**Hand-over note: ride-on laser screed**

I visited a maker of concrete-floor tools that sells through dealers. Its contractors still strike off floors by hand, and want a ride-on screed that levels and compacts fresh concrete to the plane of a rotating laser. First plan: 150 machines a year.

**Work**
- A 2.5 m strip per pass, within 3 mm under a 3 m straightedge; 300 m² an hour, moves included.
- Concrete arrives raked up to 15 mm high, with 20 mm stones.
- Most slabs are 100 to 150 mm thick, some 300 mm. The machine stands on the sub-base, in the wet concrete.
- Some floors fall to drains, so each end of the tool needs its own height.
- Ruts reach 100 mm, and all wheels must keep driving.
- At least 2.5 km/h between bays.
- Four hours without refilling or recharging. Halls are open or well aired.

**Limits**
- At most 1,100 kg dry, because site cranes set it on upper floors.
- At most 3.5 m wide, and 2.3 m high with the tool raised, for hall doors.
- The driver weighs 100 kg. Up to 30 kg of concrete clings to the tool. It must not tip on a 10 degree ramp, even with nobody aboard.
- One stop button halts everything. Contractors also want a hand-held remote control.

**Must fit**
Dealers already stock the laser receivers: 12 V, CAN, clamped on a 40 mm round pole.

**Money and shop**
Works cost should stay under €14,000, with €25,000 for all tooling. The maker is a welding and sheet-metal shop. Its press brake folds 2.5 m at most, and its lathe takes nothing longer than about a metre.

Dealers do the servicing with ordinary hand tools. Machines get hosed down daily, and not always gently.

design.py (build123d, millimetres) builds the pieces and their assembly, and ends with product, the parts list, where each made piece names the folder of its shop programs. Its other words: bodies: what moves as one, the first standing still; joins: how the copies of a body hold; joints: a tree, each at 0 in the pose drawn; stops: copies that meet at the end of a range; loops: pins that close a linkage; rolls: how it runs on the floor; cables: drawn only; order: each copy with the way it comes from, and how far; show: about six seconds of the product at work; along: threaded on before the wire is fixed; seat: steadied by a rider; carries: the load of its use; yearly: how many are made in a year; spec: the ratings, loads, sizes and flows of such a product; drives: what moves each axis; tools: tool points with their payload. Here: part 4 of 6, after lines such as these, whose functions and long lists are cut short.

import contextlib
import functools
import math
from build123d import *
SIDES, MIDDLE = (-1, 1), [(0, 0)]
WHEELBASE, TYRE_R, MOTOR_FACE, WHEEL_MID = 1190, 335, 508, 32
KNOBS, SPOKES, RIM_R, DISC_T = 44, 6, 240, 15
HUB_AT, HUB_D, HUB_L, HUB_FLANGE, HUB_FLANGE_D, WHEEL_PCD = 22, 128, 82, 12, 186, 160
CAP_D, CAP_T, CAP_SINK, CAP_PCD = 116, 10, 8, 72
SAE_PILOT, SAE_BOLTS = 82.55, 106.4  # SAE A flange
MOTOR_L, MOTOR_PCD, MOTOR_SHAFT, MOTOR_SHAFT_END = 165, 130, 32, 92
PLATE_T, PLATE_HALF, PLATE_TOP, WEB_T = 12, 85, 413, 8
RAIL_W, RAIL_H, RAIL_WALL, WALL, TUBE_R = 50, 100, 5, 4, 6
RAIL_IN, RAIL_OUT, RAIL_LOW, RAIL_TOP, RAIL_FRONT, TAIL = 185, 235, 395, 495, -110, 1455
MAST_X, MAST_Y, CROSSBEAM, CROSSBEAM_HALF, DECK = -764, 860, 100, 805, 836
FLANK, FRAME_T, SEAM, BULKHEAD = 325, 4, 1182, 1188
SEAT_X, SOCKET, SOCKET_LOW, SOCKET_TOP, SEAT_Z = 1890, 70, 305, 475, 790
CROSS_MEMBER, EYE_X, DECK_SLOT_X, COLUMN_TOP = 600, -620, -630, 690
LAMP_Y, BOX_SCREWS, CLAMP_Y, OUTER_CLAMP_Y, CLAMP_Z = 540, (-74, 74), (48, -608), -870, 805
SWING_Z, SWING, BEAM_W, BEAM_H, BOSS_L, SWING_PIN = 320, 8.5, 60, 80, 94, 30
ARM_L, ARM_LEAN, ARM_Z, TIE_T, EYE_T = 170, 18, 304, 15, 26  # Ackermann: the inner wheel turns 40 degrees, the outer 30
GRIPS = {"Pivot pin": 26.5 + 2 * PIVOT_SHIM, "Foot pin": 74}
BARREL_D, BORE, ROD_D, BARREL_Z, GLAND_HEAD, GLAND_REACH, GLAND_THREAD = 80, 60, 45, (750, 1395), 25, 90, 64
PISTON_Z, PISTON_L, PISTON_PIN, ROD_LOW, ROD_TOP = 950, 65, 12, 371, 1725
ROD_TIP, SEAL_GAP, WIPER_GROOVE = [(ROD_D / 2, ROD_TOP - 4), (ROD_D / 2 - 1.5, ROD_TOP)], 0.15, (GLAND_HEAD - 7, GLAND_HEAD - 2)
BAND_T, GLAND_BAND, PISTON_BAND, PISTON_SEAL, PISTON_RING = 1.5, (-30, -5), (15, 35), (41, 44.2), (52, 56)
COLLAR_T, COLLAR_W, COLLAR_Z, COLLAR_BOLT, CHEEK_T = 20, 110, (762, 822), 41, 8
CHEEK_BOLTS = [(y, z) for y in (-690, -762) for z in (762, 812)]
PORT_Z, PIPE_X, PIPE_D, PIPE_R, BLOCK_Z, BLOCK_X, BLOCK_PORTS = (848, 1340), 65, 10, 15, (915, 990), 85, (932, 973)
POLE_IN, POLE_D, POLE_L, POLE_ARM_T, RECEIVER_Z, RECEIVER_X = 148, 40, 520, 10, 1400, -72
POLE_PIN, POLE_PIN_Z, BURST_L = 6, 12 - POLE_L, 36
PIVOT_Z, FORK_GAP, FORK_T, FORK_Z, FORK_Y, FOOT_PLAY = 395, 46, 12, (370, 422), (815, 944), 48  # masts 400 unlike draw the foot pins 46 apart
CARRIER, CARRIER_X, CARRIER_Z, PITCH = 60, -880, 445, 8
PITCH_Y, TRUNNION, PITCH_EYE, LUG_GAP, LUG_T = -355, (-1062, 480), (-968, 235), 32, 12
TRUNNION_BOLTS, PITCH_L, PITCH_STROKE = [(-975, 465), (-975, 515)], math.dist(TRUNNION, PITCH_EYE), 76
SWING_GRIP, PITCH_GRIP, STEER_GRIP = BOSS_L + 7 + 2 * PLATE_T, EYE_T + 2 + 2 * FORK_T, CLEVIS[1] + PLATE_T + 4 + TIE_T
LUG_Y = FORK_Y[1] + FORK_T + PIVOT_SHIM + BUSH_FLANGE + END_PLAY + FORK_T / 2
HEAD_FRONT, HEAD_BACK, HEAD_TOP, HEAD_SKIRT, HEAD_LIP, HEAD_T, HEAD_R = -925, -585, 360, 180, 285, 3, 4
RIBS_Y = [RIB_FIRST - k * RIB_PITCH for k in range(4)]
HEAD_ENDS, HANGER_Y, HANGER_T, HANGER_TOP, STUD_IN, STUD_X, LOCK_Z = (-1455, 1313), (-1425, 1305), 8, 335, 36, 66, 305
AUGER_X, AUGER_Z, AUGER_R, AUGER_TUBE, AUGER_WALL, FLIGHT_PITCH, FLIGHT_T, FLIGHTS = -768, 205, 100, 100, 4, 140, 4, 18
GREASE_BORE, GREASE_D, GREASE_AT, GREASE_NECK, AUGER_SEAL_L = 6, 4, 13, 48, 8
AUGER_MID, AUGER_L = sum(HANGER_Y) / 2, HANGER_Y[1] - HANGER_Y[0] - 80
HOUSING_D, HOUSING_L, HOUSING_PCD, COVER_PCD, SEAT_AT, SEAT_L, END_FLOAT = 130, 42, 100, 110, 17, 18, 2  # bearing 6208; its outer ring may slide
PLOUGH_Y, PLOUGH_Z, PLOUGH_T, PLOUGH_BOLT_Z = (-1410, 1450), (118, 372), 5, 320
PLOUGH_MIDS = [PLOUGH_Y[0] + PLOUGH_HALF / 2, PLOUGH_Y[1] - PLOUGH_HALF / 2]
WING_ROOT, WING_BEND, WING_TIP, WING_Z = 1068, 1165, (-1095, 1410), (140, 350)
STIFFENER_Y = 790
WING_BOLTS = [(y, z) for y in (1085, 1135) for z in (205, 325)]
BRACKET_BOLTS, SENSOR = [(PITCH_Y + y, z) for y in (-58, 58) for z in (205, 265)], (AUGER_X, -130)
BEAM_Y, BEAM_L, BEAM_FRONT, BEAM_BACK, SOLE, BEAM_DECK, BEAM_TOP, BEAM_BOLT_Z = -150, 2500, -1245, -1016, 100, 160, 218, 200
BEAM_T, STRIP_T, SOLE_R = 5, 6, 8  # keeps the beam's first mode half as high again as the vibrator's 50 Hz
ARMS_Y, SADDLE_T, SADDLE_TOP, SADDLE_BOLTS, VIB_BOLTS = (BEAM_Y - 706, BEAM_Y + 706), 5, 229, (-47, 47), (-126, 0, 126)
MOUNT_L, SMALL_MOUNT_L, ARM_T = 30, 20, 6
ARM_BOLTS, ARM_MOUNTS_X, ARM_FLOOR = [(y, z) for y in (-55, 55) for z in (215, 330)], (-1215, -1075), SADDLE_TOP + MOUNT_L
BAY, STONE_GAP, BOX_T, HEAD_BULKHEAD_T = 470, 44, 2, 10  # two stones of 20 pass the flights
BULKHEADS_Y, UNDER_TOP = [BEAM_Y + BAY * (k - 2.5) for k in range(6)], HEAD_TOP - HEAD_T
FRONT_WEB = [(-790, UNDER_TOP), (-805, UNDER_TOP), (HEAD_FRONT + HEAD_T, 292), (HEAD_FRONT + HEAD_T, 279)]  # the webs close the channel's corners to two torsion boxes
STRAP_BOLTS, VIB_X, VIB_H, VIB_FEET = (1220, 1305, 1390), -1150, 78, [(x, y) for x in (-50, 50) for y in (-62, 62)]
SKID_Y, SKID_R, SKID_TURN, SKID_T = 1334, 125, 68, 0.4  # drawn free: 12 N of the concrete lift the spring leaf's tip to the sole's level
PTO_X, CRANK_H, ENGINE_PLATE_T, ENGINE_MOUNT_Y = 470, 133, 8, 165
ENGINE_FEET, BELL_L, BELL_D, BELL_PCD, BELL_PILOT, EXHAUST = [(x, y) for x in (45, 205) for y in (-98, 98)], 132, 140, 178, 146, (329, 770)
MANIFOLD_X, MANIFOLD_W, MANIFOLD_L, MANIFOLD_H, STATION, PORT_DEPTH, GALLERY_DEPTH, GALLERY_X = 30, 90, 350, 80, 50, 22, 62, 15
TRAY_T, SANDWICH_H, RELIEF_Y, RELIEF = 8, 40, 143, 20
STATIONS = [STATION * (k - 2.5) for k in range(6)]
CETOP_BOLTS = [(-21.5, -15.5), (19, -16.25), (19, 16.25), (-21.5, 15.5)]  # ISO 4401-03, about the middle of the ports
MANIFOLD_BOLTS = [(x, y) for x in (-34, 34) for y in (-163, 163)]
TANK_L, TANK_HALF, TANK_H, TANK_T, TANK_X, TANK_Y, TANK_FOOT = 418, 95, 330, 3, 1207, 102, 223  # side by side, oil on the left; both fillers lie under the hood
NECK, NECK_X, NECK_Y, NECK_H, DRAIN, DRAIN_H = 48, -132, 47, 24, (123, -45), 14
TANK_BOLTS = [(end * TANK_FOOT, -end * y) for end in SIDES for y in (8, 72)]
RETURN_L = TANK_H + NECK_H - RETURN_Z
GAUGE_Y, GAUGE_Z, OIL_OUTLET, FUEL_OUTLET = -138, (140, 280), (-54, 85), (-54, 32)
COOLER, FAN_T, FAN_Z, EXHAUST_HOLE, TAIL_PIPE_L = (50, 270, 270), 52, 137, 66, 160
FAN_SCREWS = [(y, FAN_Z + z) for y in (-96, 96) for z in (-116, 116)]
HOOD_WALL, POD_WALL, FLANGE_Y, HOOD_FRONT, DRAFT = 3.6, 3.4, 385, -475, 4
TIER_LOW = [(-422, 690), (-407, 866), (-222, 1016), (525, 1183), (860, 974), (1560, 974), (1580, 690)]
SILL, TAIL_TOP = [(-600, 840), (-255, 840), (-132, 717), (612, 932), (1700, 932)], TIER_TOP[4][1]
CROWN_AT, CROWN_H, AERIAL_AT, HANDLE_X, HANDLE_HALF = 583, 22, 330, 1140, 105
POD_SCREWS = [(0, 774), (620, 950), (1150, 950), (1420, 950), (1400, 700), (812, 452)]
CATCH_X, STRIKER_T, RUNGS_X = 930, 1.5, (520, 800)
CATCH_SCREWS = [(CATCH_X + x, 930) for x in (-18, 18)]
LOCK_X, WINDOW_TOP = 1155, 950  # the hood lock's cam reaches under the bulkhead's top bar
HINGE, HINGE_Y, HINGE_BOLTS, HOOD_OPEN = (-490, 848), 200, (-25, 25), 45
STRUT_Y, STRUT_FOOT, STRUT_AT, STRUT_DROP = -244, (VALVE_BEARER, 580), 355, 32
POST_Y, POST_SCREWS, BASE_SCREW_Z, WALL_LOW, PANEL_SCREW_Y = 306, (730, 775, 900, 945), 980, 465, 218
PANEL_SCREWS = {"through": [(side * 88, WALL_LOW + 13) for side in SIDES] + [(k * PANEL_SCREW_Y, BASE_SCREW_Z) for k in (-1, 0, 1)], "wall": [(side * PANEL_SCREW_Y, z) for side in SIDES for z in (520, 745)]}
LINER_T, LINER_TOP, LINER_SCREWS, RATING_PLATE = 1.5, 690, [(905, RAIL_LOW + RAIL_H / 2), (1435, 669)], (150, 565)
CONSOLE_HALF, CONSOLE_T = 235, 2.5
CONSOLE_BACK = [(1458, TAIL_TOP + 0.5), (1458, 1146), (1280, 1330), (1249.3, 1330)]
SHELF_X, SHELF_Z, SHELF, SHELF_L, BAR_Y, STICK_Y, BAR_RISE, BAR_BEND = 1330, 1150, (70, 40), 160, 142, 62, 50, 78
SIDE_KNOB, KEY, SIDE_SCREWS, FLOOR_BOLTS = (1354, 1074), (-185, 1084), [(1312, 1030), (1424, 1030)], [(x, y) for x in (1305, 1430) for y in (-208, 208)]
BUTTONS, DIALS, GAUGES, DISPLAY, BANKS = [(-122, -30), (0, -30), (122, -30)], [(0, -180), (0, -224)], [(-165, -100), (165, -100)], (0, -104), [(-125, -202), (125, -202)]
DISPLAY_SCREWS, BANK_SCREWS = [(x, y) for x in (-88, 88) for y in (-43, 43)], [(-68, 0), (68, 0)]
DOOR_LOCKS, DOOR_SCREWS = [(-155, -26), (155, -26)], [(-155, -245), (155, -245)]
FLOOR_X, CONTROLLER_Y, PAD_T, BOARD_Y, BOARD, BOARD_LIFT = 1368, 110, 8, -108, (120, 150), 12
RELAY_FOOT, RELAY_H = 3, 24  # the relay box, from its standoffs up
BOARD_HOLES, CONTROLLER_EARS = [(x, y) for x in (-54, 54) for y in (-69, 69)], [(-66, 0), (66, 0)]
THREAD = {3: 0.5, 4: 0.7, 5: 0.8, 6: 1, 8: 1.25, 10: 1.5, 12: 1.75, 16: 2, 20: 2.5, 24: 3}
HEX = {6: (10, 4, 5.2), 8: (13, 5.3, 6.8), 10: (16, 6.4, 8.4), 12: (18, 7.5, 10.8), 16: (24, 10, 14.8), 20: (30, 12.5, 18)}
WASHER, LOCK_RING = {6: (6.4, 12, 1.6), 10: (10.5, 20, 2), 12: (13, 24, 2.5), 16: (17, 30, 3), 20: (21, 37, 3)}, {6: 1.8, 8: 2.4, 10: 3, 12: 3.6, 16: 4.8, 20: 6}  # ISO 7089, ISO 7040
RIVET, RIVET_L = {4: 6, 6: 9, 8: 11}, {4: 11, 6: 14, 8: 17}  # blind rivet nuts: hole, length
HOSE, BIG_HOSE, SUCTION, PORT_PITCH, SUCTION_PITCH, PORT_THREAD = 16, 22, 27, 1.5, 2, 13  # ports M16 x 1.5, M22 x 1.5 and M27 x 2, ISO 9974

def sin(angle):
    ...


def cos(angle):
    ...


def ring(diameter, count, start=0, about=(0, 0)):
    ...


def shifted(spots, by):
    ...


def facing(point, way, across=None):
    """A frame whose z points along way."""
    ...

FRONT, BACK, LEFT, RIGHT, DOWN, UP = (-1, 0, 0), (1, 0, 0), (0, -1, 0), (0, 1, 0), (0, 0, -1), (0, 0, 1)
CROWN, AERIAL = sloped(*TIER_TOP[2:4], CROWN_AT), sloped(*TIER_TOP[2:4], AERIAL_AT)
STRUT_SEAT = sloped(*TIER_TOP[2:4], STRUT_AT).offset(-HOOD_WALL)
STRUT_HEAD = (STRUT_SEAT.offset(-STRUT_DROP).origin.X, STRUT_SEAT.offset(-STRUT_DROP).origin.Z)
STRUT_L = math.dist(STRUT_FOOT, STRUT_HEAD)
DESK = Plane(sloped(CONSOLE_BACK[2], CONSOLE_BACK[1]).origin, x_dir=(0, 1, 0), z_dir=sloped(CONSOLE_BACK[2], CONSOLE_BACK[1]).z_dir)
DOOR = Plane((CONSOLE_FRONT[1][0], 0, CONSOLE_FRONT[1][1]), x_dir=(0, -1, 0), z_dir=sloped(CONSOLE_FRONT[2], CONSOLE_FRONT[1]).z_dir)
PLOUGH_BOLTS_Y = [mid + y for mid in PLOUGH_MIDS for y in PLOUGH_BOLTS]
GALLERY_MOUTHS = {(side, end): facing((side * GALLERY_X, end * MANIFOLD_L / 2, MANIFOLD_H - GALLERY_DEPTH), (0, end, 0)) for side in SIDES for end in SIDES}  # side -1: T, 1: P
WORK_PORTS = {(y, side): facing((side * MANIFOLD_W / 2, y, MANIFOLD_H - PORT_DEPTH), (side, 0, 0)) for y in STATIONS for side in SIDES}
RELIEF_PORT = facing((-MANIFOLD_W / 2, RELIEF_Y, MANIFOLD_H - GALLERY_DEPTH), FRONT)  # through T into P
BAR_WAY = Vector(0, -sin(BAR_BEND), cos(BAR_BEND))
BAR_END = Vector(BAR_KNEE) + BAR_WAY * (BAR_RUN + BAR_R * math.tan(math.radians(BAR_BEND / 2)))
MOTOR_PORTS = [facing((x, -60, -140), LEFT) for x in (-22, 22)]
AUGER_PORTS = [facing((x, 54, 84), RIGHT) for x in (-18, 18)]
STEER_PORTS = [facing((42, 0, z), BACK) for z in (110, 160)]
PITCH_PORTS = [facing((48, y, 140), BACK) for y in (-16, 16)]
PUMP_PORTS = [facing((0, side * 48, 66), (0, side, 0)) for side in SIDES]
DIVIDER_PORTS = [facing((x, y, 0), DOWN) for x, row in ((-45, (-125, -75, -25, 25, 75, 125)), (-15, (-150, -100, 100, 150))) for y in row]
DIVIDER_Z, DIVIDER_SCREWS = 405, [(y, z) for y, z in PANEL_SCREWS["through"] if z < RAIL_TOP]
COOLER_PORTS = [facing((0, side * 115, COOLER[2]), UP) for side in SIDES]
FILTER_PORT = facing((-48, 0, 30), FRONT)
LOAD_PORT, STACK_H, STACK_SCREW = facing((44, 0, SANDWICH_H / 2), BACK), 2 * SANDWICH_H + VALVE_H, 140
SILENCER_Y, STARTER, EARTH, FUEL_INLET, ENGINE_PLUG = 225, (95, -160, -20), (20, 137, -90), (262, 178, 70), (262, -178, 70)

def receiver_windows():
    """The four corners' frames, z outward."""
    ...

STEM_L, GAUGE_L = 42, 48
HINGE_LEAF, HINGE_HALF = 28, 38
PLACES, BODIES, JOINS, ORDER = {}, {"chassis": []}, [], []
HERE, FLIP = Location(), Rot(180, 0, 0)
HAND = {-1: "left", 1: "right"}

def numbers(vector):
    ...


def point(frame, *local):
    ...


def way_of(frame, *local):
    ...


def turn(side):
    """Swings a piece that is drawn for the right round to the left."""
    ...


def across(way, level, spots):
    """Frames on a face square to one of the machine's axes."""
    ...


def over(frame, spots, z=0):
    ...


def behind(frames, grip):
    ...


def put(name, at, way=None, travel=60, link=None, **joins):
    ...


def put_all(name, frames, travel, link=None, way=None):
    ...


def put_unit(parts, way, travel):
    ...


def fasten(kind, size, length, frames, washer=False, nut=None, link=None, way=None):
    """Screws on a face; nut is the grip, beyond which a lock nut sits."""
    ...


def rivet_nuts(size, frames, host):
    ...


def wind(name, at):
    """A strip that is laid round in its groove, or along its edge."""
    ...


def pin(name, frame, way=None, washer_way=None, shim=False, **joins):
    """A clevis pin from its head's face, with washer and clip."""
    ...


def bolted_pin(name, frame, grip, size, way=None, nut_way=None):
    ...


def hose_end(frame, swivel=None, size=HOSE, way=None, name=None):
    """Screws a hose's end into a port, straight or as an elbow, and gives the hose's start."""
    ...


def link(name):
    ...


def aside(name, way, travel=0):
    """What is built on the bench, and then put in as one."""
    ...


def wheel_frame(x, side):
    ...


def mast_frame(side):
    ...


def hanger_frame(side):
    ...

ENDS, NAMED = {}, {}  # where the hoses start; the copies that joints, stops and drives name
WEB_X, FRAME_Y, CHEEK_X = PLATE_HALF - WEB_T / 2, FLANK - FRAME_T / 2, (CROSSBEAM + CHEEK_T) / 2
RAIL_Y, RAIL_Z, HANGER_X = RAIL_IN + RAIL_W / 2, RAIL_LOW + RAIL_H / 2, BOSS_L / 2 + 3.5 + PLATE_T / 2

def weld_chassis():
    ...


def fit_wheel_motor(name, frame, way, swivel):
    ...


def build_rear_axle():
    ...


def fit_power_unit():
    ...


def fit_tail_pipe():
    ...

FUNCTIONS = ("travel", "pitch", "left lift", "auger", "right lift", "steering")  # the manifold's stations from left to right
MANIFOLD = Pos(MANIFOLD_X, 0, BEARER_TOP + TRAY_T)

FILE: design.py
def fit_valves():
    with aside("valve bank", UP, 450):
        put("Manifold", MANIFOLD)
        for function, y in zip(FUNCTIONS, STATIONS):
            station = MANIFOLD * Pos(0, y, MANIFOLD_H)
            put("Holding valve" if "lift" in function else "Port relief", station, travel=20)
            with aside(f"{function} compensator", UP, 20):
                put("Compensator", station * Pos(0, 0, SANDWICH_H))
                put("Pressure sensor", station * Pos(0, 0, SANDWICH_H) * LOAD_PORT, travel=14)
            put("Valve" if function in ("travel", "auger") else "Fine valve", station * Pos(0, 0, 2 * SANDWICH_H), travel=20)
            put_all("Valve screw", over(station, CETOP_BOLTS, STACK_H), STACK_SCREW + 2)
            ENDS[f"{function} valve"] = [hose_end(MANIFOLD * WORK_PORTS[y, side]) for side in SIDES]
        ENDS["manifold"] = [hose_end(MANIFOLD * GALLERY_MOUTHS[side, side], BACK, BIG_HOSE) for side in SIDES]
        put("Relief valve", MANIFOLD * RELIEF_PORT, travel=52)
        for side in SIDES:
            put("Port plug", MANIFOLD * GALLERY_MOUTHS[side, -side], [(0, -side * 14, 0), (0, 0, 200)])
    fasten("Cap screw", 8, 90, over(MANIFOLD, MANIFOLD_BOLTS, MANIFOLD_H))
    face = CROSS_MEMBER - RAIL_W / 2
    divider = Pos(face, 0, DIVIDER_Z)
    put("Flow divider", divider, DOWN, 100)
    fasten("Bolt", 6, 20, across(FRONT, face - 8, DIVIDER_SCREWS), way=[(-75, 0, 0), (0, 0, -200)])
    ENDS["divider"] = [hose_end(divider * port, FRONT if k < 6 else BACK) for k, port in enumerate(DIVIDER_PORTS)]


def build_tank(name, at):
    oil = name == "Oil"
    floor = put("Tank floor", at)
    put("Drain socket", at * Pos(*DRAIN) * FLIP, weld=floor)
    if oil:
        put("Tank baffle", at, weld=floor)
    gauge = at * facing((TANK_L / 2, GAUGE_Y + TANK_Y, 0), BACK)
    spots = [(0, z) for z in GAUGE_Z] * oil
    with aside(f"{name.lower()} tank shell", UP, 60):
        shell = put(f"{name} tank shell", at)
        for frame in behind(over(gauge, spots), TANK_T):
            put("Weld nut", frame, travel=15, weld=shell)
    JOINS.append([shell, floor, "weld"])
    front = put("Tank front" if oil else "Fuel tank front", at * Pos(-TANK_L / 2, 0), FRONT, weld=[shell, floor, *["Tank baffle-1"] * oil])
    for side in SIDES:
        put("Tank end", at * Pos(0, side * (TANK_HALF - TANK_T / 2)), (0, side, 0), weld=[shell, front, floor])
        put("Tank neck", at * Pos(NECK_X, side * NECK_Y, TANK_H), weld=shell)
    outlet = at * facing((-TANK_L / 2, *(OIL_OUTLET if oil else FUEL_OUTLET)), FRONT)
    put("Tank neck" if oil else "Fuel outlet", outlet, weld=front)
    put("Port plug", at * Pos(*DRAIN, -DRAIN_H) * FLIP, travel=14)
    if oil:
        put("Sight gauge", gauge)
        put_all("Gauge screw", over(gauge, spots, 16), 32)
    return outlet


def fit_tanks():
    """They slide in from the tail; the fillers lie outboard."""
    for name, side in zip(("Oil", "Fuel"), SIDES):
        at = Pos(TANK_X, side * TANK_Y, RAIL_TOP)
        filler, neck = (at * Pos(NECK_X, way * NECK_Y, TANK_H + NECK_H) for way in (side, -side))
        with aside(f"{name.lower()} tank", [(0, 0, 22), (600, 0, 0)]):
            outlet = build_tank(name, at)
            put("Filler cap", filler)
            if name == "Oil":
                put("Strainer", outlet * Pos(0, 0, NECK_H), travel=155)
                put("Return filter", neck, travel=RETURN_L + 10)
            else:
                put("Level sender", neck, travel=290)
                ENDS["fuel"] = hose_end(outlet * Pos(0, 0, 20), RIGHT, name="Fuel cock")
        fasten("Bolt", 8, 20, over(at, TANK_BOLTS, 3))
        if name == "Oil":
            ENDS["filter"], ENDS["oil"] = hose_end(neck * FILTER_PORT), hose_end(outlet * Pos(0, 0, NECK_H + 14), size=SUCTION)


def build_mast(side):
    at, rod = mast_frame(side), f"{HAND[side]} rod"
    inward = (0, -side, 0)
    barrel = put("Barrel", at)
    for z in reversed(COLLAR_Z):
        put("Collar", at * Pos(0, 0, z), DOWN, 100, weld=barrel)
    with aside(f"{HAND[side]} feed", inward, 30):
        feed = put("Valve block", at)
        pipes = [put(name, at, way, 20, weld=feed) for name, way in (("Lower pipe", DOWN), ("Upper pipe", UP))]
    JOINS.extend([piece, barrel, "weld"] for piece in (feed, *pipes))
    foot = at * Pos(0, 0, PISTON_Z)
    with link(rod), aside(rod, UP, 1050):
        bar = put("Rod", at)
        with aside(f"{HAND[side]} piston", UP, 790):
            piston = put("Piston", foot)
            put("Piston O-ring", foot * Pos(0, 0, sum(PISTON_RING) / 2), travel=20, press=piston)
        put("Piston pin", foot * facing((-27.5, 0, sum(PISTON_BAND) / 2), BACK), travel=60, press=bar)
        wind("Piston band", foot * Pos(0, 0, PISTON_BAND[0]))
        put("Piston seal", foot * Pos(0, 0, PISTON_SEAL[0]), travel=750)
    glands = []
    for end, travel in ((at * Pos(0, 0, BARREL_Z[0]) * FLIP, 490), (at * Pos(0, 0, BARREL_Z[1]), 440)):
        with aside(f"{HAND[side]} gland {len(glands) + 1}", way_of(end), travel):
            glands.append(put("Gland", end))
            wind("Gland band", end * Pos(0, 0, GLAND_BAND[0]))
            put("Rod seal", end * Pos(0, 0, 2), travel=30)
            put("Wiper", end * Pos(0, 0, WIPER_GROOVE[0]), travel=12)
            put("O-ring", end * Pos(0, 0, -38), way_of(end, *DOWN), 70)
    NAMED[rod] = barrel, piston, glands
    lower, upper = (at * facing((BLOCK_X, 0, z), BACK) for z in BLOCK_PORTS)
    put("Burst valve", lower, travel=14)
    ENDS[f"{HAND[side]} lift"] = [hose_end(lower * Pos(0, 0, BURST_L)), hose_end(upper)]

def fit_masts():
    for way in SIDES:
        put("Left cheek", Pos(MAST_X + way * CHEEK_X, 0), (way, 0, 0), 30)
    face = MAST_X - CHEEK_X - CHEEK_T / 2
    fasten("Bolt", 12, 140, across(FRONT, face, CHEEK_BOLTS), nut=CROSSBEAM + 2 * CHEEK_T)
    for side in SIDES:
        at = mast_frame(side)
        with aside(f"{HAND[side]} mast", (0, side, 0), 220):
            build_mast(side)
        for way in SIDES:
            fasten("Bolt", 10, 20, across((way, 0, 0), MAST_X + way * (CHEEK_X + CHEEK_T / 2), [(side * MAST_Y + b * COLLAR_BOLT, z) for b in SIDES for z in COLLAR_Z]))
        top = at * Pos(0, 0, ROD_TOP)
        with link(f"{HAND[side]} rod"):
            with aside(f"{HAND[side]} pole", UP, 60):
                arm = put("Pole arm", top)
                pole = put("Pole", top * Pos(POLE_IN, 0), DOWN, weld=arm)
                put("Pole brace", top, DOWN, weld=[arm, pole])
            fasten("Bolt", 16, 35, [top * Pos(0, 0, POLE_ARM_T)], washer=True)
            clamp = Pos(MAST_X, side * (MAST_Y - POLE_IN), RECEIVER_Z)
            put_unit([("Receiver", clamp), *[("Receiver window", clamp * frame) for frame in receiver_windows()]], DOWN, 270)
            put("Tee screw", clamp * facing((POLE_D / 2, 0, 0), BACK), travel=30)
            put("Pole pin", top * facing((POLE_IN - 27.5, 0, POLE_PIN_Z), BACK), travel=60, press=pole)


def fit_nose():
    junction = Pos(MAST_X, 0, DECK)
    put("Junction box", junction)
    fasten("Button screw", 6, 16, over(junction, [(0, y) for y in BOX_SCREWS], 3))
    for side in SIDES:
        at = Pos(MAST_X, side * LAMP_Y, DECK)
        put_unit([("Lamp", at), ("Lamp lens", at)], UP, 30)
    face = MAST_X - CROSSBEAM / 2
    NAMED["clamps"] = []
    for x, y in ((face, CLAMP_Y[0]), (face, CLAMP_Y[1]), (face - CHEEK_T, OUTER_CLAMP_Y)):
        parting = facing((x - 22, y, CLAMP_Z), FRONT, UP)
        put("Hose clamp", parting * FLIP, FRONT, 30)
        put("Hose clamp", parting, travel=30)
        fasten("Bolt", 8, 60 if x == face else 55, [parting * Pos(0, 0, 22)])
        NAMED["clamps"].append(parting.position)


def weld_head():
    channel = NAMED["channel"] = put("Head channel", HERE)
    ends = [put(name, HERE, (0, side, 0), weld=channel) for side, name in zip(SIDES, ("Left head end", "Right head end"))]
    sheet_at = lambda y: ends[0] if y < RIBS_Y[-1] else ends[1] if y > RIBS_Y[0] else channel
    for y in RIBS_Y:
        put("Head rib", Pos(0, y), (-1, 0, 1), weld=channel)
    boxed = [(arm + y, z) for arm in ARMS_Y for y, z in ARM_BOLTS if z > FRONT_WEB[2][1]]
    for frame in across(BACK, HEAD_FRONT + HEAD_T, boxed) + across(FRONT, HEAD_BACK - HEAD_T, [(y, PLOUGH_BOLT_Z) for y in PLOUGH_BOLTS_Y]):
        put("Weld nut M10", frame, travel=15, weld=sheet_at(frame.position.Y))
    bulkheads = [put("Head bulkhead", Pos(0, y), DOWN, 200, weld=sheet_at(y)) for y in BULKHEADS_Y]
    for y, pair in zip(BULKHEADS_Y, zip(bulkheads, bulkheads[1:])):
        for name in ("Front web", "Rear web"):
            put(name, Pos(0, y + BAY / 2), DOWN, 200, weld=[channel, *pair])
    lugs = []
    for side, end, y in zip(SIDES, ends, HANGER_Y):
        put("Head end plate", Pos(0, y + side * 4), DOWN, 100, weld=end)
        lugs.append(put("Head lug", Pos(0, side * LUG_Y), weld=channel))
        put("Head stiffener", Pos(0, side * STIFFENER_Y), weld=channel)
    for side, lug in zip(SIDES, lugs):
        put("Pin bush", facing((MAST_X, side * (LUG_Y - FORK_T / 2), PIVOT_Z), (0, -side, 0)), travel=20, press=lug)


def build_auger():
    middle = facing((AUGER_X, AUGER_MID, AUGER_Z), RIGHT)
    with link("auger"):
        tube = put("Auger tube", middle)
        for k in range(FLIGHTS):
            put("Flight", middle * Pos(0, 0, FLIGHT_PITCH * (k - FLIGHTS / 2)), travel=AUGER_L - FLIGHT_PITCH * k, weld=tube)
        stubs = []
        for side in SIDES:
            with aside(f"{HAND[side]} stub", (0, side, 0), 45):
                stubs.append(put("Auger stub" if side < 0 else "Idler stub", hanger_frame(side)))
                disc = put("Auger disc", middle * (FLIP if side < 0 else HERE) * Pos(0, 0, AUGER_L / 2), (0, -side, 0), weld=stubs[-1])
            JOINS.append([disc, tube, "weld"])
    for side, stub in zip(SIDES, stubs):
        at = hanger_frame(side)
        with aside(f"{HAND[side]} hanger", (0, side, 0), 110):
            housing = put("Auger housing", at)
            put("Auger seal", at * Pos(0, 0, 1 + AUGER_SEAL_L) * FLIP, (0, -side, 0), 15, press=housing)  # its lip faces the concrete
            put("Hanger", at, (0, -side, 0), 20)
            fasten("Bolt", 8, 20, behind(over(at, ring(HOUSING_PCD, 4, 45)), HANGER_T))
            studs = [(AUGER_X + way * STUD_X, HANGER_Y[side > 0] - side * STUD_IN) for way in SIDES]
            fasten("Bolt", 16, 80, across(DOWN, HANGER_TOP - HANGER_T, studs))
            put_all("Nut M16", across(UP, HANGER_TOP, studs), 76)
        seat = at * Pos(0, 0, SEAT_AT)
        outer, inner = put_unit([("Outer ring", seat), ("Inner ring", seat, "auger")], (0, side, 0), 30)
        JOINS.append([inner, stub, "press"])
        face = at * Pos(0, 0, HOUSING_L)
        if side < 0:
            NAMED["auger"] = put_unit([("Auger motor", face), ("Auger motor shaft", face, "auger")], LEFT, 55)
            fasten("Cap screw", 12, 30, over(face, ring(SAE_BOLTS, 2), 13))
        else:
            put("Bearing cover", face, travel=15)
            fasten("Bolt", 6, 16, over(face, ring(COVER_PCD, 6, 30), 6))
            put("Grease nipple", face * Pos(0, 0, 24), travel=10)


def build_beam():
    at = Pos(0, BEAM_Y)
    sole = NAMED["sole"] = put("Beam sole", at)
    front = put("Beam front", at * Pos(BEAM_FRONT, 0), weld=sole)
    deck = put("Beam deck", at * Pos(0, 0, BEAM_DECK), weld=[sole, front])
    put("Beam upstand", at * Pos(BEAM_BACK - STRIP_T, 0), weld=deck)
    for side in SIDES:
        put("Beam end", at * Pos(0, side * (BEAM_L / 2 + 1.5)), (0, side, 0), weld=[sole, front, deck])
    faces = ((FRONT, BEAM_FRONT), (BACK, BEAM_BACK))
    with aside("vibrator", UP, 60):
        put("Vibrator saddle", at)
        axis = facing((VIB_X, BEAM_Y, SADDLE_TOP + VIB_H), BACK)
        NAMED["vibrator"] = put_unit([("Vibrator", axis), ("Vibrator rotor", axis, "vibrator rotor"), *[("Vibrator cover", axis * end * Pos(0, 0, 62)) for end in (HERE, FLIP)]], UP, 30)
        fasten("Bolt", 10, 30, across(UP, SADDLE_TOP + 12, shifted(VIB_FEET, (VIB_X, BEAM_Y))), nut=12 + SADDLE_T)
    for way, x in faces:
        fasten("Bolt", 10, 25, across(way, x + way[0] * (SADDLE_T + 0.1), [(BEAM_Y + y, BEAM_BOLT_Z) for y in VIB_BOLTS]), nut=SADDLE_T + 0.1 + STRIP_T)
    for y in ARMS_Y:
        spots = [(y + dy, BEAM_BOLT_Z) for dy in SADDLE_BOLTS]
        for way, x in faces:
            put_all("Small mount", across(way, x, spots), 20)
            put_all("Lock nut M8", behind(across(way, x, spots), STRIP_T), 16)
        with aside(f"saddle {y}", UP, 60):
            put("Arm saddle", Pos(0, y))
            tops = across(UP, SADDLE_TOP, [(x, y) for x in ARM_MOUNTS_X])
            put_all("Large mount", tops, 22)
            put_all("Lock nut M10", behind(tops, SADDLE_T), 18)
        for way, x in faces:
            fasten("Bolt", 8, 16, across(way, x + way[0] * (SMALL_MOUNT_L + SADDLE_T), spots))
    for side in SIDES:
        put("Strap", Pos(BEAM_FRONT, BEAM_Y + side * STRAP_BOLTS[1], BEAM_BOLT_Z), FRONT, 20)
        bolts = across(FRONT, BEAM_FRONT - 5, [(BEAM_Y + side * y, BEAM_BOLT_Z) for y in STRAP_BOLTS])
        fasten("Bolt", 10, 25, bolts[:1], nut=5 + STRIP_T)
        put("Skid", Pos(BEAM_FRONT, BEAM_Y + side * SKID_Y, BEAM_BOLT_Z), BACK, 10)
        fasten("Bolt", 10, 25, bolts[1:], nut=5 + SKID_T)


def build_head():
    weld_head()
    for side, mid, end in zip(SIDES, PLOUGH_MIDS, PLOUGH_Y):
        with aside(f"{HAND[side]} plough", BACK, 20):
            NAMED["plough"] = put("Plough", Pos(0, mid))
            put("Plough end", Pos(0, end + side), (0, side, 0), weld=NAMED["plough"])
    fasten("Bolt", 10, 25, across(BACK, HEAD_BACK + PLOUGH_T, [(y, PLOUGH_BOLT_Z) for y in PLOUGH_BOLTS_Y]), washer=True)
    with aside("wing", FRONT, 30):
        wing = put("Wing", HERE)
        put("Wing gusset", Pos(0, 0, WING_Z[1]), weld=wing)
    fasten("Bolt", 10, 25, across(FRONT, HEAD_FRONT - 4, WING_BOLTS), nut=4 + HEAD_T)
    with aside("pitch bracket", FRONT, 30):
        plate = put("Pitch plate", Pos(HEAD_FRONT, 0))
        ears = [put("Pitch ear", Pos(0, PITCH_Y + side * (EYE_T / 2 + 1 + FORK_T / 2)), FRONT, weld=plate) for side in SIDES]
        put("Pin stop", facing((PITCH_EYE[0], PITCH_Y - PITCH_GRIP / 2, PITCH_EYE[1]), LEFT), weld=ears[0])
    fasten("Bolt", 10, 25, across(FRONT, HEAD_FRONT - 8, BRACKET_BOLTS), nut=8 + HEAD_T)
    for y in ARMS_Y:
        spots = shifted(ARM_BOLTS, (y, 0))
        put_all("Large mount", across(FRONT, HEAD_FRONT, spots), 22)
        put_all("Lock nut M10", behind(across(FRONT, HEAD_FRONT, [spot for spot in spots if spot[1] < FRONT_WEB[2][1]]), HEAD_T), 18)
        with aside(f"arm {y}", FRONT, 30):
            plate = put("Arm plate", Pos(HEAD_FRONT - MOUNT_L, y))
            cheeks = [put("Arm cheek", Pos(0, y + side * (28 + ARM_T / 2)), FRONT, weld=plate) for side in SIDES]
            put("Arm floor", Pos(0, y, ARM_FLOOR), DOWN, weld=cheeks)
        fasten("Bolt", 10, 16, across(FRONT, HEAD_FRONT - MOUNT_L - ARM_T, spots))
    sensor = Pos(*SENSOR, HEAD_TOP)
    put("Tilt sensor", sensor)
    fasten("Bolt", 6, 16, over(sensor, [(0, -44), (0, 44)], 5), nut=5 + HEAD_T)
    with aside("auger", DOWN, 300):
        build_auger()
    for side, y in zip(SIDES, HANGER_Y):
        studs = across(UP, HEAD_TOP, [(AUGER_X + way * STUD_X, y - side * STUD_IN) for way in SIDES])
        put_all("Washer M16", studs, 52)
        for level in (3, 3 + HEX[16][2]):
            put_all("Nut M16", [frame * Pos(0, 0, level) for frame in studs], 50)
        fasten("Bolt", 12, 35, across((0, side, 0), y + side * 8, [(AUGER_X, LOCK_Z)]), washer=True)
        put("Lock nut M12", facing((AUGER_X, y - side * HANGER_T, LOCK_Z), (0, -side, 0), UP) * Rot(0, 0, 30), [(0, -side * 22, 0), (130, 0, 0), (0, 0, -250)])
    ENDS["auger"] = [hose_end(hanger_frame(-1) * Pos(0, 0, HOUSING_L) * port) for port in AUGER_PORTS]
    with aside("beam", [(0, 0, -20), (-350, 0, 0)]):
        build_beam()
    fasten("Bolt", 10, 16, across(UP, ARM_FLOOR + ARM_T, [(x, y) for y in ARMS_Y for x in ARM_MOUNTS_X]))


PITCH_RUN = Vector(PITCH_EYE[0] - TRUNNION[0], 0, PITCH_EYE[1] - TRUNNION[1]).normalized()
PITCH_BARREL = facing((TRUNNION[0], PITCH_Y, TRUNNION[1]), PITCH_RUN, (PITCH_RUN.Z, 0, -PITCH_RUN.X))


def foot_bushes(side):
    return [facing((MAST_X + way * (FORK_GAP / 2 + FORK_T), side * MAST_Y, PIVOT_Z), (way, 0, 0)) for way in SIDES]


def fit_carrier():
    with link("carrier"), aside("carrier", UP, 150):
        tube, forks = put("Carrier tube", Pos(CARRIER_X, 0, CARRIER_Z)), {}
        for side, name in zip(SIDES, ("Fork plate", "Slotted fork plate")):
            outward = (0, side, 0)
            end = put("Carrier end", Pos(0, side * (FORK_Y[0] - FORK_T / 2)), outward, weld=tube)
            plates = [put(name, Pos(MAST_X + way * (FORK_GAP + FORK_T) / 2, side * MAST_Y, PIVOT_Z) * turn(side), outward, weld=end) for way in SIDES]
            forks[side] = plates, put("Fork end", Pos(MAST_X, side * (FORK_Y[1] + FORK_T / 2), PIVOT_Z), outward, weld=plates)
            put("Cylinder lug", Pos(0, PITCH_Y + side * (LUG_GAP + LUG_T / 2)), (-1, 0, 1), weld=tube)
        for frame, plate in zip(foot_bushes(-1), forks[-1][0]):
            put("Pin bush", frame, travel=20, press=plate)
    for side in SIDES:
        frame = facing((MAST_X, side * FORK_Y[1], PIVOT_Z), (0, -side, 0), UP)
        with link("carrier"):
            put("Pivot shims", behind([frame], FORK_T)[0], UP, 50)
            pin("Pivot pin", frame * Rot(0, 0, 180), [(0, -side * 49, 0), (0, 0, 60)], shim=True, press=forks[side][1])
    NAMED["pitch"] = put_unit([("Pitch cylinder", PITCH_BARREL, "pitch barrel"), ("Pitch rod", PITCH_BARREL * Pos(0, 0, PITCH_L), "pitch rod")], -PITCH_RUN, 330)
    with link("carrier"):
        for side in SIDES:
            put("Trunnion plate", Pos(0, PITCH_Y + side * (LUG_GAP + 1.5 * LUG_T)), (0, side, 0), 20)
            fasten("Bolt", 12, 25, across((0, side, 0), PITCH_Y + side * (LUG_GAP + 2 * LUG_T), TRUNNION_BOLTS))
    bolted_pin("Cylinder pin", facing((PITCH_EYE[0], PITCH_Y - PITCH_GRIP / 2, PITCH_EYE[1]), LEFT), PITCH_GRIP, 16, [(0, -130, 0), (0, 0, 400)], [(0, 40, 0), (0, 0, 400)])
    with link("pitch barrel"):
        ENDS["pitch"] = [hose_end(PITCH_BARREL * port, -PITCH_RUN) for port in PITCH_PORTS]


def fit_wheel(name, frame):
    with link(name):
        hub = frame * Pos(0, 0, HUB_AT)
        put("Hub", hub, travel=75)
        with aside(name, way_of(frame), 110):
            disc = put("Wheel disc", hub * Pos(0, 0, HUB_FLANGE))
            rim = put("Rim", frame * Pos(0, 0, WHEEL_MID), weld=disc)
            NAMED[f"{name} tyre"] = put("Tyre", frame * Pos(0, 0, WHEEL_MID), travel=90, press=rim)
        fasten("Bolt", 10, 30, over(hub, ring(WHEEL_PCD, SPOKES, 30), HUB_FLANGE + DISC_T), washer=True)
        cap = hub * Pos(0, 0, HUB_L - CAP_SINK)
        put("Hub cap", cap, travel=15)
        fasten("Bolt", 12, 35, over(cap, MIDDLE, CAP_T))
        fasten("Cap screw", 8, 20, over(cap, ring(CAP_PCD, 2, 90), CAP_T))


def fit_control(name, frame, thread=22, further=()):
    put(name, frame, travel=GAUGE_L + 4)
    put(f"Ring nut M{thread}", behind([frame], CONSOLE_T)[0], [way_of(frame) * -GAUGE_L, *further])
    ENDS.setdefault("controls", []).append((point(frame, 0, 0, -STEM_L if thread == 22 else -GAUGE_L), way_of(frame, *DOWN)))


def build_console():
    front = put("Console front", HERE)
    panel = put("Console desk", HERE, BACK, weld=front)
    shelves = []
    for side in SIDES:
        outward, at = (0, side, 0), Pos(SHELF_X, side * CONSOLE_HALF, SHELF_Z) * turn(side)
        with aside(f"{HAND[side]} console side", outward, 60):
            plate = put("Console side", Pos(0, side * (CONSOLE_HALF - CONSOLE_T / 2)))
            doubler = put("Side doubler", Pos(0, side * (CONSOLE_HALF - CONSOLE_T - 2.5)), (0, -side, 0), weld=plate)
            shelf = put("Shelf", at, outward, weld=plate)
            put("Shelf cap", at, outward, weld=shelf)
            bar = put("Handlebar", at, weld=shelf)
        JOINS.extend([plate, other, "weld"] for other in (panel, front))
        shelves.append((at, doubler, shelf, bar))
    rivet_nuts(6, over(DOOR.location, DOOR_LOCKS + DOOR_SCREWS), front)
    for at, doubler, shelf, bar in shelves:
        stick = at * Pos(0, STICK_Y, SHELF[1] / 2)
        rivet_nuts(4, over(stick, [(0, -24), (0, 24)]), shelf)
        put("Small grommet", at * facing((0, -CONSOLE_T - 5, 0), LEFT), travel=12, press=doubler)
        put("Grip", at * facing(BAR_END, BAR_WAY), travel=95, press=bar)
        put("Joystick", stick, [(0, 0, 16), (60, 0, 0)])
        fasten("Button screw", 4, 16, over(stick, [(0, -24), (0, 24)], 4))
    for side, name in zip(SIDES, ("Stop button", "Throttle")):
        fit_control(name, facing((SIDE_KNOB[0], side * CONSOLE_HALF, SIDE_KNOB[1]), (0, side, 0)))
    fit_control("Key switch", facing((CONSOLE_BACK[0][0], *KEY), BACK))
    desk = DESK.location
    for name, spot in (*zip(("Red button", "Level button", "Green button"), BUTTONS), *[("Dial", spot) for spot in DIALS]):
        fit_control(name, desk * Pos(*spot), further=[(0, 0, -120), (70, 0, -250)] if spot in BUTTONS else ())
    for spot in GAUGES:
        fit_control("Gauge", desk * Pos(*spot), 52)
    for name, spot, screws, height, depth in (("Display", DISPLAY, DISPLAY_SCREWS, 10, GAUGE_L), *[("Rocker bank", spot, BANK_SCREWS, 4, STEM_L) for spot in BANKS]):
        rivet_nuts(4, over(desk * Pos(*spot), screws), panel)
        put(name, desk * Pos(*spot))
        fasten("Button screw", 4, 20 if height > 6 else 16, over(desk * Pos(*spot), screws, height))
        ENDS["controls"].append((point(desk, *spot, -depth), -DESK.z_dir))


def fit_tail():
    upper = [spot for spot in PANEL_SCREWS["through"] if spot[1] > RAIL_TOP]
    with aside("console base", UP, 80):
        base = put("Console base", HERE)
        rivet_nuts(6, across(FRONT, BULKHEAD + 3, upper) + across(BACK, TAIL, upper) + across(UP, TAIL_TOP - HOOD_WALL, FLOOR_BOLTS), base)
    fasten("Button screw", 6, 16, across(FRONT, BULKHEAD, upper))
    deck = put("Tail deck", HERE, travel=120)
    put("Seam trim", HERE, UP, 120, glue=deck)
    with aside("rear wall", BACK, 45):
        wall = put("Rear wall", Pos(TAIL, 0))
        for side in SIDES:
            put("Wall lug", Pos(0, side * (RAIL_OUT - 3)), FRONT, weld=wall)
        rivet_nuts(6, across(BACK, TAIL + 3, PANEL_SCREWS["wall"]), wall)
    for side in SIDES:
        fasten("Button screw", 6, 12, across((0, side, 0), side * (RAIL_OUT + LINER_T), LINER_SCREWS[1:]))
    fasten("Button screw", 6, 12, across(BACK, TAIL + 3, [(side * POST_Y, z) for side in SIDES for z in POST_SCREWS]))
    panel = put("Rear panel", Pos(TAIL + 3, 0), BACK, 8)
    put("Rating plate", Pos(TAIL + 4.5, *RATING_PLATE), BACK, 8, glue=panel)
    fasten("Button screw", 6, 20, across(BACK, TAIL + 4.5, PANEL_SCREWS["through"] + PANEL_SCREWS["wall"]))
    floor = Pos(FLOOR_X, 0, TAIL_TOP)
    with aside("console floor", UP, 30):
        plate = put("Console floor", HERE)
        put("Controller pad", floor * Pos(0, CONTROLLER_Y, 3), weld=plate)
        for side in SIDES:
            rivet_nuts(6, across((0, side, 0), side * (CONSOLE_HALF - CONSOLE_T - 0.1), SIDE_SCREWS), plate)
        for frame in over(floor * Pos(0, BOARD_Y), BOARD_HOLES):
            put("Standoff", frame, DOWN, 20, press=plate)
        board = floor * Pos(0, BOARD_Y, 3 + BOARD_LIFT)
        put("Relay box", board, travel=20)
        fasten("Cap screw", 3, 8, over(board, BOARD_HOLES, RELAY_FOOT))
        controller = floor * Pos(0, CONTROLLER_Y, 3 + PAD_T)
        put("Controller", controller)
        fasten("Button screw", 6, 12, over(controller, CONTROLLER_EARS, 5))
    fasten("Bolt", 6, 20, across(UP, TAIL_TOP + 3, FLOOR_BOLTS))
    put("Large grommet", floor * Pos(0, 0, 3), travel=15, press=plate)
    with aside("console", UP, 80):
        build_console()
    for side in SIDES:
        fasten("Button screw", 6, 16, across((0, side, 0), side * CONSOLE_HALF, SIDE_SCREWS))
    put("Console door", DOOR.location, travel=20)
    fasten("Button screw", 6, 16, over(DOOR.location, DOOR_SCREWS, 1.5))
    put_all("Thumb screw", over(DOOR.location, DOOR_LOCKS, 1.5), 18)


GAS_RUN = Vector(STRUT_FOOT[0] - STRUT_HEAD[0], 0, STRUT_FOOT[1] - STRUT_HEAD[1]).normalized()
GAS_BARREL = facing((STRUT_HEAD[0], STRUT_Y - 6, STRUT_HEAD[1]), GAS_RUN, (GAS_RUN.Z, 0, -GAS_RUN.X))


def fit_hood():
    catches = [Pos(CATCH_X, side * (FLANK - FRAME_T - 6), TIER_LOW[4][1] - HOOD_WALL - STRIKER_T) * turn(side) for side in SIDES]
    NAMED["catches"] = put_all("Hood catch", catches, 70)
    for side in SIDES:
        fasten("Button screw", 4, 16, across((0, -side, 0), side * (FLANK - FRAME_T - 12), CATCH_SCREWS))
    with link("hood"), aside("hood", [(-17, 0, 0), (0, 0, 620)]):
        hood = put("Hood", HERE)
        NAMED["strikers"] = [put("Striker", frame, DOWN, 60, glue=hood) for frame in catches]
        put("Splash baffle", CROWN.offset(-HOOD_WALL).location, -CROWN.z_dir, glue=hood)
        with aside("gas spring", -STRUT_SEAT.z_dir, 300):
            put("Strut bracket", Pos(0, STRUT_Y) * STRUT_SEAT.location, glue=hood)
            NAMED["gas"] = put_unit([("Gas spring", GAS_BARREL, "gas barrel"), ("Gas spring rod", GAS_BARREL * Pos(0, 0, STRUT_L), "gas rod")], LEFT, 20)
            pivot = facing((STRUT_HEAD[0], STRUT_Y, STRUT_HEAD[1]), LEFT)
            put("Shoulder screw", pivot, travel=28)
            put_all("Lock nut M8", behind([pivot], 4), 12)
        put("Bow handle", Pos(HANDLE_X, 0, TAIL_TOP), travel=20)
        lock = Pos(LOCK_X, 0, TAIL_TOP)
        NAMED["lock"] = put_unit([("Hood lock", lock), ("Lock cam", lock, "lock cam")], DOWN, 80)
        put("Ring nut M22", lock, travel=24)
        fasten("Button screw", 6, 16, across(DOWN, TAIL_TOP - HOOD_WALL, [(HANDLE_X, side * HANDLE_HALF) for side in SIDES]), washer=True)
        put("Aerial", AERIAL.location, travel=20)
        put_all("Washer M6", behind([AERIAL.location], HOOD_WALL), 14)
        put_all("Lock nut M6", behind([AERIAL.location], HOOD_WALL + WASHER[6][2]), 14)
        for side in SIDES:
            at = Pos(HINGE[0], side * HINGE_Y, HINGE[1])
            put_unit([("Hood leaf", at), ("Deck leaf", at, "chassis")], UP, 20)
        screws = across(UP, SILL[0][1] + HOOD_WALL + 4, [(HINGE[0] + HINGE_LEAF, side * HINGE_Y + y) for side in SIDES for y in HINGE_BOLTS])
        fasten("Button screw", 6, 20, screws)
        put_all("Washer M6", behind(screws, HOOD_WALL + 4), 14)
        put_all("Lock nut M6", behind(screws, HOOD_WALL + 4 + WASHER[6][2]), 14)
    fasten("Button screw", 6, 16, across(UP, DECK + 4, [(HINGE[0] - HINGE_LEAF, side * HINGE_Y + y) for side in SIDES for y in HINGE_BOLTS]))
    put("Shoulder screw", facing((STRUT_FOOT[0], STRUT_Y - 12, STRUT_FOOT[1]), RIGHT), [(0, 28, 0), (50, 0, 0), (0, -50, 0), (0, 0, -400)])


WHEELS = {f"{HAND[side]} {end} wheel": wheel_frame(x, side) for end, x in (("front", 0), ("rear", WHEELBASE)) for side in SIDES}

# Bolts are grade 8.8, those through the crossbeam 10.9. Screws in tapped holes of wheels, axle, masts and head go in with thread locker.
weld_chassis()
for side in SIDES:
    fit_wheel_motor(f"{HAND[side]} front wheel", wheel_frame(0, side), [(0, -side * 95, 0), (0, 0, -200)], (0, -side, 0))
with link("axle"), aside("rear axle", DOWN, 300):
    STEER_ANCHOR, STEER_EYE, STEER_RUN = build_rear_axle()
bolted_pin("Swing pin", facing((WHEELBASE + HANGER_X + PLATE_T / 2, 0, SWING_Z), BACK), SWING_GRIP, 20, [(160, 0, 0), (0, 0, -62), (-60, 0, 0), (0, 0, -200)])
fit_power_unit()
fit_valves()
fit_tanks()
for side in SIDES:
    put(f"{HAND[side].capitalize()} pod", HERE, [(0, side * 50, 0), (40, 0, 0), (0, side * 160, 0)])
    fasten("Button screw", 6, 20, across((0, side, 0), side * (FLANK + POD_WALL), POD_SCREWS), washer=True)
fit_tail_pipe()
for name, frame in WHEELS.items():
    fit_wheel(name, frame)
fit_masts()
fit_nose()
with link("head"), aside("head", [(0, 0, -55), (-700, 0, 0)]):
    build_head()
    fit_carrier()
for frame in foot_bushes(1):
    put("Pin bush", frame, [way_of(frame) * 20, (0, 0, 80), (0, 900, 0)], link="right rod")
for side in SIDES:
    with link(f"{HAND[side]} rod"):
        pin("Foot pin", facing((MAST_X - GRIPS["Foot pin"] / 2, side * MAST_Y, PIVOT_Z), FRONT, (0, -sin(50), -cos(50))), washer_way=[(20, 0, 0), (0, 0, 80), (0, side * 900, 0)])
fit_tail()
fit_hood()
NAMED["column"] = put_unit([("Seat column", Pos(SEAT_X, 0, SOCKET_LOW)), ("Seat spindle", Pos(SEAT_X, 0, COLUMN_TOP), "seat")], UP, 190)
fasten("Bolt", 10, 25, across(DOWN, SOCKET_LOW - 6, [(SEAT_X, 0)]))
put("Seat", Pos(SEAT_X, 0, SEAT_Z), link="seat", press=NAMED["column"][1])


# ---------------------------------------------------------------- what the pieces are
S235, S355, C45 = "mild steel S235", "structural steel S355", "steel C45"
DARK, WHITE, BLACK, ZINC, SILVER, RUBBER = "#33383f paint", "#f2f1f3 paint", "#17181a paint", "zinc steel", "#c9cacd paint", "black rubber"
MADE = {
    (S235, DARK): """Rail, Cross member, Axle web, Axle cover, Motor plate, Axle hanger, Pin keeper, Pin stop, Front bearer, Bearer, Cooler bearer, Cable rung, Valve tray, Strut lug, Bulkhead, Side frame, Tail post,
        Belly plate, Nose cheek, Nose rib, Cheek strap, Nose deck, Lifting eye, Rear eye, Crossbeam, Crush sleeve, Right cheek, Left cheek, Step side, Tread, Step weight, Seat arm, Seat arm cover, Seat socket, Socket top, Socket foot,
        Axle beam, Swing boss, Anchor lug, Axle cheek, Yoke plate, Kingpin housing, Knuckle top, Knuckle gusset, Knuckle floor, Steering arm, Tie rod, Engine plate, Battery strap, Battery stop,
        Collar, Valve block, Lower pipe, Upper pipe, Pole arm, Pole, Pole brace, Carrier tube, Fork plate, Slotted fork plate, Fork end, Cylinder lug, Trunnion plate,
        Head channel, Left head end, Right head end, Head rib, Front web, Rear web, Head end plate, Head lug, Head stiffener, Plough end, Wing, Wing gusset, Pitch plate, Pitch ear, Arm plate, Arm cheek, Arm floor, Hanger,
        Auger tube, Auger disc, Flight, Vibrator saddle, Arm saddle, Strap, Console base""",
    (S355, DARK): "Kingpin, Barrel, Auger stub, Idler stub, Head bulkhead, Plough, Gland, Carrier end",
    (S235, BLACK): "Tank floor, Oil tank shell, Fuel tank shell, Tank front, Fuel tank front, Tank end, Tank baffle, Tank neck, Drain socket, Fuel outlet",
    (S235, WHITE): "Rear wall, Wall lug, Arch liner, Rear panel, Console floor, Controller pad, Console desk, Console front, Console side, Side doubler, Console door, Shelf, Shelf cap, Handlebar",
    (S235, ZINC): "Kingpin washer, Auger housing, Bearing cover, Strut bracket",
    (S235, "#c22a24 paint"): "Hub cap",
    (C45, ZINC): "Hub, Swing pin, Cylinder pin, Pivot pin, Steering pin, Foot pin",
    (C45, "steel"): "Piston",
    (C45, "chrome"): "Rod",
    ("aluminium 6063-T6", SILVER): "Rim",
    ("aluminium 5052-H32", SILVER): "Wheel disc",
    ("aluminium 5052-H32", DARK): "Beam sole, Beam front, Beam deck, Beam upstand, Beam end, Splash baffle",
    ("aluminium 6061-T6", "aluminium"): "Manifold",
    ("stainless steel 304", "stainless steel"): "Tail pipe",
    ("stainless spring steel 301", "stainless steel"): "Skid",
    ("ASA", "#f2f1f3 plastic"): "Hood, Tail deck, Left pod, Right pod",
}
PIECES = {name.strip(): {"folder": name.strip().lower().replace(" ", "_"), "material": material, "finish": finish} for (material, finish), names in MADE.items() for name in names.split(",")}


def thread(male, size, frame, length, pitch=None):
    """From a face, against its z."""
    return {"male": male, "d": size, "pitch": pitch or THREAD[size], "from": numbers(frame.position), "to": numbers(point(frame, 0, 0, -length))}


def female(size, frames, depth, pitch=None):
    return [thread(False, size, frame, depth, pitch) for frame in frames]


def male(size, length, pitch=None, frame=HERE):
    return [thread(True, size, frame, length, pitch)]


def hose_ports(frames, size=HOSE):
    return female(size, frames, PORT_THREAD, SUCTION_PITCH if size == SUCTION else PORT_PITCH)


def bought(what, material, finish, grams, threads=(), **more):
    return {"bought": what, "material": material, "finish": finish, "grams": grams, **({"threads": threads} if threads else {}), **more}


WHEEL_MOTOR, AUGER_MOTOR = "hydraulic orbital wheel motor 315 cm3, 180 bar, with self-releasing spring brake and taper roller bearings", "hydraulic orbital motor 160 cm3, 140 bar, SAE A flange"
STEER_RAM, PITCH_RAM = "hydraulic cylinder 45/22 x 176, 180 bar", "hydraulic trunnion cylinder 45/25 x 76 with load-holding valve, 180 bar"
V_TWIN, GEAR_PUMP = "V-twin petrol motor 690 cm3, 17 kW, with electronic governor, starter, 12 V 50 A charging system and guarded silencer", "hydraulic gear pump 11 cm3, 180 bar, SAE A flange"
VIBRATOR, RECEIVER, LAMP = "vibration motor 12 V 180 W, 2000 N at 3000 rpm", "laser receiver 360 degrees, 12 V 3 W, CAN, with mast clamp", "LED work lamp 12 V 18 W"
HOOD_LOCK, GAS_SPRING = "quarter-turn cam lock M22 with wing knob and detent, grip 60", "gas spring 8/20, stroke 420, 150 N, with a catch at full stroke"
PLASTIC, PANEL = "black plastic", male(22, 14, 1)
BOUGHT = {
    "Wheel motor": bought(WHEEL_MOTOR, "cast iron", BLACK, 10500, female(12, over(HERE, ring(MOTOR_PCD, 4, 45)), 20) + hose_ports(MOTOR_PORTS)),
    "Wheel motor shaft": bought(WHEEL_MOTOR, "steel", "steel", 1300, female(12, [Pos(0, 0, MOTOR_SHAFT_END)], 32)),
    "Auger motor": bought(AUGER_MOTOR, "cast iron", "#1f86d6 paint", 6800, hose_ports(AUGER_PORTS)),
    "Auger motor shaft": bought(AUGER_MOTOR, "steel", "steel", 400),
    "Steering cylinder": bought(STEER_RAM, "steel", DARK, 3400, hose_ports(STEER_PORTS)),
    "Steering rod": bought(STEER_RAM, "steel", "chrome", 1400),
    "Pitch cylinder": bought(PITCH_RAM, "steel", DARK, 3300, hose_ports(PITCH_PORTS)),
    "Pitch rod": bought(PITCH_RAM, "steel", "chrome", 1100),
    "Engine": bought(V_TWIN, "aluminium", "#55585c paint", 44000, female(10, across(FRONT, 0, ring(BELL_PCD, 4, 45)), 20) + female(10, across(DOWN, -CRANK_H, ENGINE_FEET), 26) + male(10, 14, frame=facing(STARTER, FRONT))),
    "Silencer": bought(V_TWIN, "stainless steel", BLACK, 4500),
    "Silencer guard": bought(V_TWIN, "stainless steel", "stainless steel", 900),
    "Exhaust grommet": bought("high-temperature grommet for hole 66, 250 C", "silicone", RUBBER, 12),
    "Pipe clamp": bought("exhaust butt-joint band clamp 35 x 40", "stainless steel", "stainless steel", 95),
    "Heat wrap": bought("glass-fibre exhaust tape 50 x 2, 650 C, wound twice and tied with steel wire", "glass-fibre cloth", "#2b2b2b paint", 50),
    "Bell housing": bought("bell housing, engine flange to SAE A", "aluminium", "aluminium", 2200, female(10, over(Pos(0, 0, BELL_L), ring(SAE_BOLTS, 2, 90)), 16)),
    "Main fuse": bought("stud-mounted fuse 12 V 40 A with its nut", "brass", PLASTIC, 70, female(10, [facing((4, 0, 0), FRONT)], 10)),
    "Isolator": bought("battery isolator switch with post clamp, 12 V 200 A", "brass", "brass", 150),
    "Post fuse": bought("battery terminal fuse 12 V 30 A, slow, with post clamp", "brass", PLASTIC, 90),
    "Contactor": bought("sealed DC motor contactor 12 V 100 A with magnetic blow-out, coil 7 W with suppressor", "PA6", PLASTIC, 400),
    "Crankshaft": bought(V_TWIN, "steel", "steel", 950),
    "Coupling": bought("jaw coupling size 28, keyed bores 28.575 and 15.875, with set screw", "aluminium", "aluminium", 700, female(6, [facing((26, 0, 38), BACK)], 8.7)),
    "Pump": bought(GEAR_PUMP, "aluminium", "aluminium", 3600, hose_ports(PUMP_PORTS[:1], SUCTION) + hose_ports(PUMP_PORTS[1:])),
    "Pump shaft": bought(GEAR_PUMP, "steel", "steel", 160),
    "Valve": bought("proportional directional valve ISO 4401-03, 32 L/min, 12 V 22 W, shut without current", "cast iron", "#3b4a63 paint", 2000),
    "Fine valve": bought("proportional directional valve ISO 4401-03, 6 L/min, 12 V 22 W, shut without current", "cast iron", "#3b4a63 paint", 2000),
    "Compensator": bought("meter-in pressure compensator sandwich ISO 4401-03, 10 bar, with shuttle and load port", "aluminium", "aluminium", 700, female(12, [LOAD_PORT], PORT_THREAD, PORT_PITCH)),
    "Valve screw": bought("socket screw M5 x 140, grade 12.9, from the valve maker's kit for two sandwiches", "steel", "blackened steel", 22, male(5, STACK_SCREW)),
    "Pressure sensor": bought("pressure sensor 250 bar, M12 x 1.5, 12 V 0.2 W", "stainless steel", "stainless steel", 55, male(12, PORT_THREAD - 1, PORT_PITCH)),
    "Burst valve": bought("hose burst valve M16 x 1.5, shuts at 8 L/min", "steel", ZINC, 100, male(HOSE, PORT_THREAD - 1, PORT_PITCH) + hose_ports([Pos(0, 0, BURST_L)])),
    "Holding valve": bought("double counterbalance sandwich valve ISO 4401-03", "steel", ZINC, 1200),
    "Port relief": bought("double port relief sandwich valve ISO 4401-03, 30 to 210 bar", "steel", ZINC, 1200),
    "Relief valve": bought("proportional relief cartridge valve M20 x 1.5, 180 bar, 40 L/min, 12 V 15 W, open without current", "steel", BLACK, 450, male(RELIEF, PORT_THREAD - 1, PORT_PITCH)),

    "Flow divider": bought("four-way hydraulic flow divider with brake valve, towing bypass and free-flow solenoid 12 V 18 W, open without current, 180 bar", "aluminium", "aluminium", 4200, hose_ports(DIVIDER_PORTS)),
    "Oil cooler": bought("oil cooler, plate and fin, 6 kW at 45 K with its fan", "aluminium", BLACK, 3500, hose_ports(COOLER_PORTS) + female(6, across(BACK, COOLER[0] / 2, FAN_SCREWS), 14)),
    "Cooler fan": bought("axial fan 230 with guard, 12 V 80 W, 1000 m3/h", "PA6", PLASTIC, 1300),
    "Strainer": bought("tank-mounted suction strainer, 125 micron, M48 x 2", "aluminium", "aluminium", 300, male(NECK, 18, 2) + hose_ports([Pos(0, 0, 14)], SUCTION)),
    "Return filter": bought("tank-top return filter, 20 micron, with outlet tube", "aluminium", "aluminium", 760, male(NECK, 18, 2) + hose_ports([FILTER_PORT])),
    "Level sender": bought("fuel level sender, 12 V 0.1 W", "aluminium", "aluminium", 250, male(NECK, 18, 2)),
    "Filler cap": bought("filler cap with breather", "PA6", PLASTIC, 90, male(NECK, 16, 2)),
    "Gauge screw": bought("hollow screw M12 x 30 of the sight gauge", "steel", ZINC, 35, male(12, 30)),
    "Weld nut": bought("weld nut M12, DIN 929, unplated", "steel", BLACK, 14, female(12, [Pos(0, 0, HEX[12][2])], HEX[12][2])),
    "Weld nut M10": bought("weld nut M10, DIN 929, unplated", "steel", BLACK, 10, female(10, [Pos(0, 0, HEX[10][2])], HEX[10][2])),
    "Fuel cock": bought("angle fuel cock with strainer, M16 x 1.5", "brass", "brass", 170, male(HOSE, PORT_THREAD - 1, PORT_PITCH)),
    "Sight gauge": bought("oil level sight gauge, 140 centres", "PC", "#2a2620 plastic", 120),
    "Hose end": bought("hose end, straight, M16 x 1.5", "steel", ZINC, 110, male(HOSE, PORT_THREAD - 1, PORT_PITCH)),
    "Hose elbow": bought("hose end, swivel elbow, M16 x 1.5", "steel", ZINC, 150, male(HOSE, PORT_THREAD - 1, PORT_PITCH)),
    "Suction hose end": bought("hose end, straight, M27 x 2, for hose DN 25", "steel", ZINC, 300, male(SUCTION, PORT_THREAD - 1, SUCTION_PITCH)),
    "Large hose elbow": bought("hose end, swivel elbow, M22 x 1.5", "steel", ZINC, 260, male(BIG_HOSE, PORT_THREAD - 1, PORT_PITCH)),
    "Port plug": bought("port plug M22 x 1.5, DIN 908", "steel", ZINC, 50, male(BIG_HOSE, PORT_THREAD - 1, PORT_PITCH)),
    "Hose clamp": bought("twin hose clamp half, DIN 3015-3", "PP", "#1f6b4f plastic", 30),
    "Tyre": bought("solid knobbed tyre 80/100-20, bead seat 508, outside 670", "rubber", RUBBER, 8500),
    "Bearing cone": bought("taper roller bearing 30208", "steel", "steel", 280),
    "Bearing cup": bought("taper roller bearing 30208", "steel", "steel", 140),
    "Inner ring": bought("ball bearing 6208-2RS", "steel", "steel", 200),
    "Outer ring": bought("ball bearing 6208-2RS", "steel", "steel", 170),
    "Swing bush": bought("graphite-plugged flanged bush 30 x 38 x 40", "phosphor bronze", "bronze", 170),
    "Tie rod bush": bought("graphite-plugged flanged bush 20 x 25 x 15", "phosphor bronze", "bronze", 50),
    "Pin bush": bought("graphite-plugged flanged bush 20 x 25 x 12", "phosphor bronze", "bronze", 25),
    "Kingpin seal": bought("shaft seal 55 x 80 x 8", "rubber NBR", RUBBER, 30),
    "Auger seal": bought("shaft seal 50 x 65 x 8", "rubber NBR", RUBBER, 20),
    "Piston seal": bought("polyurethane piston seal 60 x 52.5 x 3.2, ISO 7425-1, 55 Shore D, 400 bar", "TPU", RUBBER, 4),
    "Piston band": bought("split guide band 57 x 60 x 20", "PTFE", "#6b4a2b plastic", 14, flexible=True),
    "Gland band": bought("split guide band 45 x 48 x 25", "PTFE", "#6b4a2b plastic", 14, flexible=True),
    "Piston O-ring": bought("O-ring 45 x 3, NBR 90 Shore A", "rubber NBR", RUBBER, 1.3),
    "Piston pin": {"bought": f"ISO2338 {PISTON_PIN}x55"},
    "Pole pin": bought("spring pin ISO 8752, 6 x 55", "spring steel", ZINC, 8),
    "Shim pack": bought("shim rings 25 x 35, DIN 988, picked to set the bearings' preload", "steel", "steel", 2),
    "Pivot shims": bought("four shim rings 20 x 28 x 0.5, DIN 988", "stainless steel", "stainless steel", 5),
    "Edge trim": bought("clip-on edge trim for 4 mm", "rubber EPDM", RUBBER, 60),
    "Large grommet": bought("cable grommet for hole 48", "rubber EPDM", RUBBER, 8),
    "Small grommet": bought("cable grommet for hole 22.5", "rubber EPDM", RUBBER, 3),
    **{f"Rivet nut M{size}": bought(f"knurled blind rivet nut M{size}, flush head", "steel", ZINC, size - 3, female(size, [Pos(0, 0, size + 2 - length)], size + 2)) for size, length in RIVET_L.items()},
    "Rod seal": bought("polyurethane rod seal 45 x 53 x 8, 93 Shore A, 400 bar", "TPU", RUBBER, 8),
    "Wiper": bought("polyurethane rod wiper 45 x 53 x 5, ISO 6195 A", "TPU", RUBBER, 6),
    "O-ring": bought("O-ring 55 x 3, NBR 90 Shore A", "rubber NBR", RUBBER, 1.6),
    "Standoff": {"bought": f"STANDOFF M3x{BOARD_LIFT + 3}"},
    "Dust cap": bought("push-in dust cap 80", "rubber NBR", RUBBER, 30),
    "R-clip": bought("spring R-clip 4", "spring steel", ZINC, 16, flexible=True),
    "Large mount": bought("rubber bobbin mount 40 x 30, M10", "rubber NR", RUBBER, 95, male(10, 20) + female(10, [Pos(0, 0, MOUNT_L)], 14)),
    "Small mount": bought("rubber bobbin mount 30 x 20, M8", "rubber NR", RUBBER, 42, male(8, 16) + female(8, [Pos(0, 0, SMALL_MOUNT_L)], 12)),
    "Grease nipple": bought("grease nipple M6, DIN 71412", "steel", ZINC, 3, male(6, 5.5)),
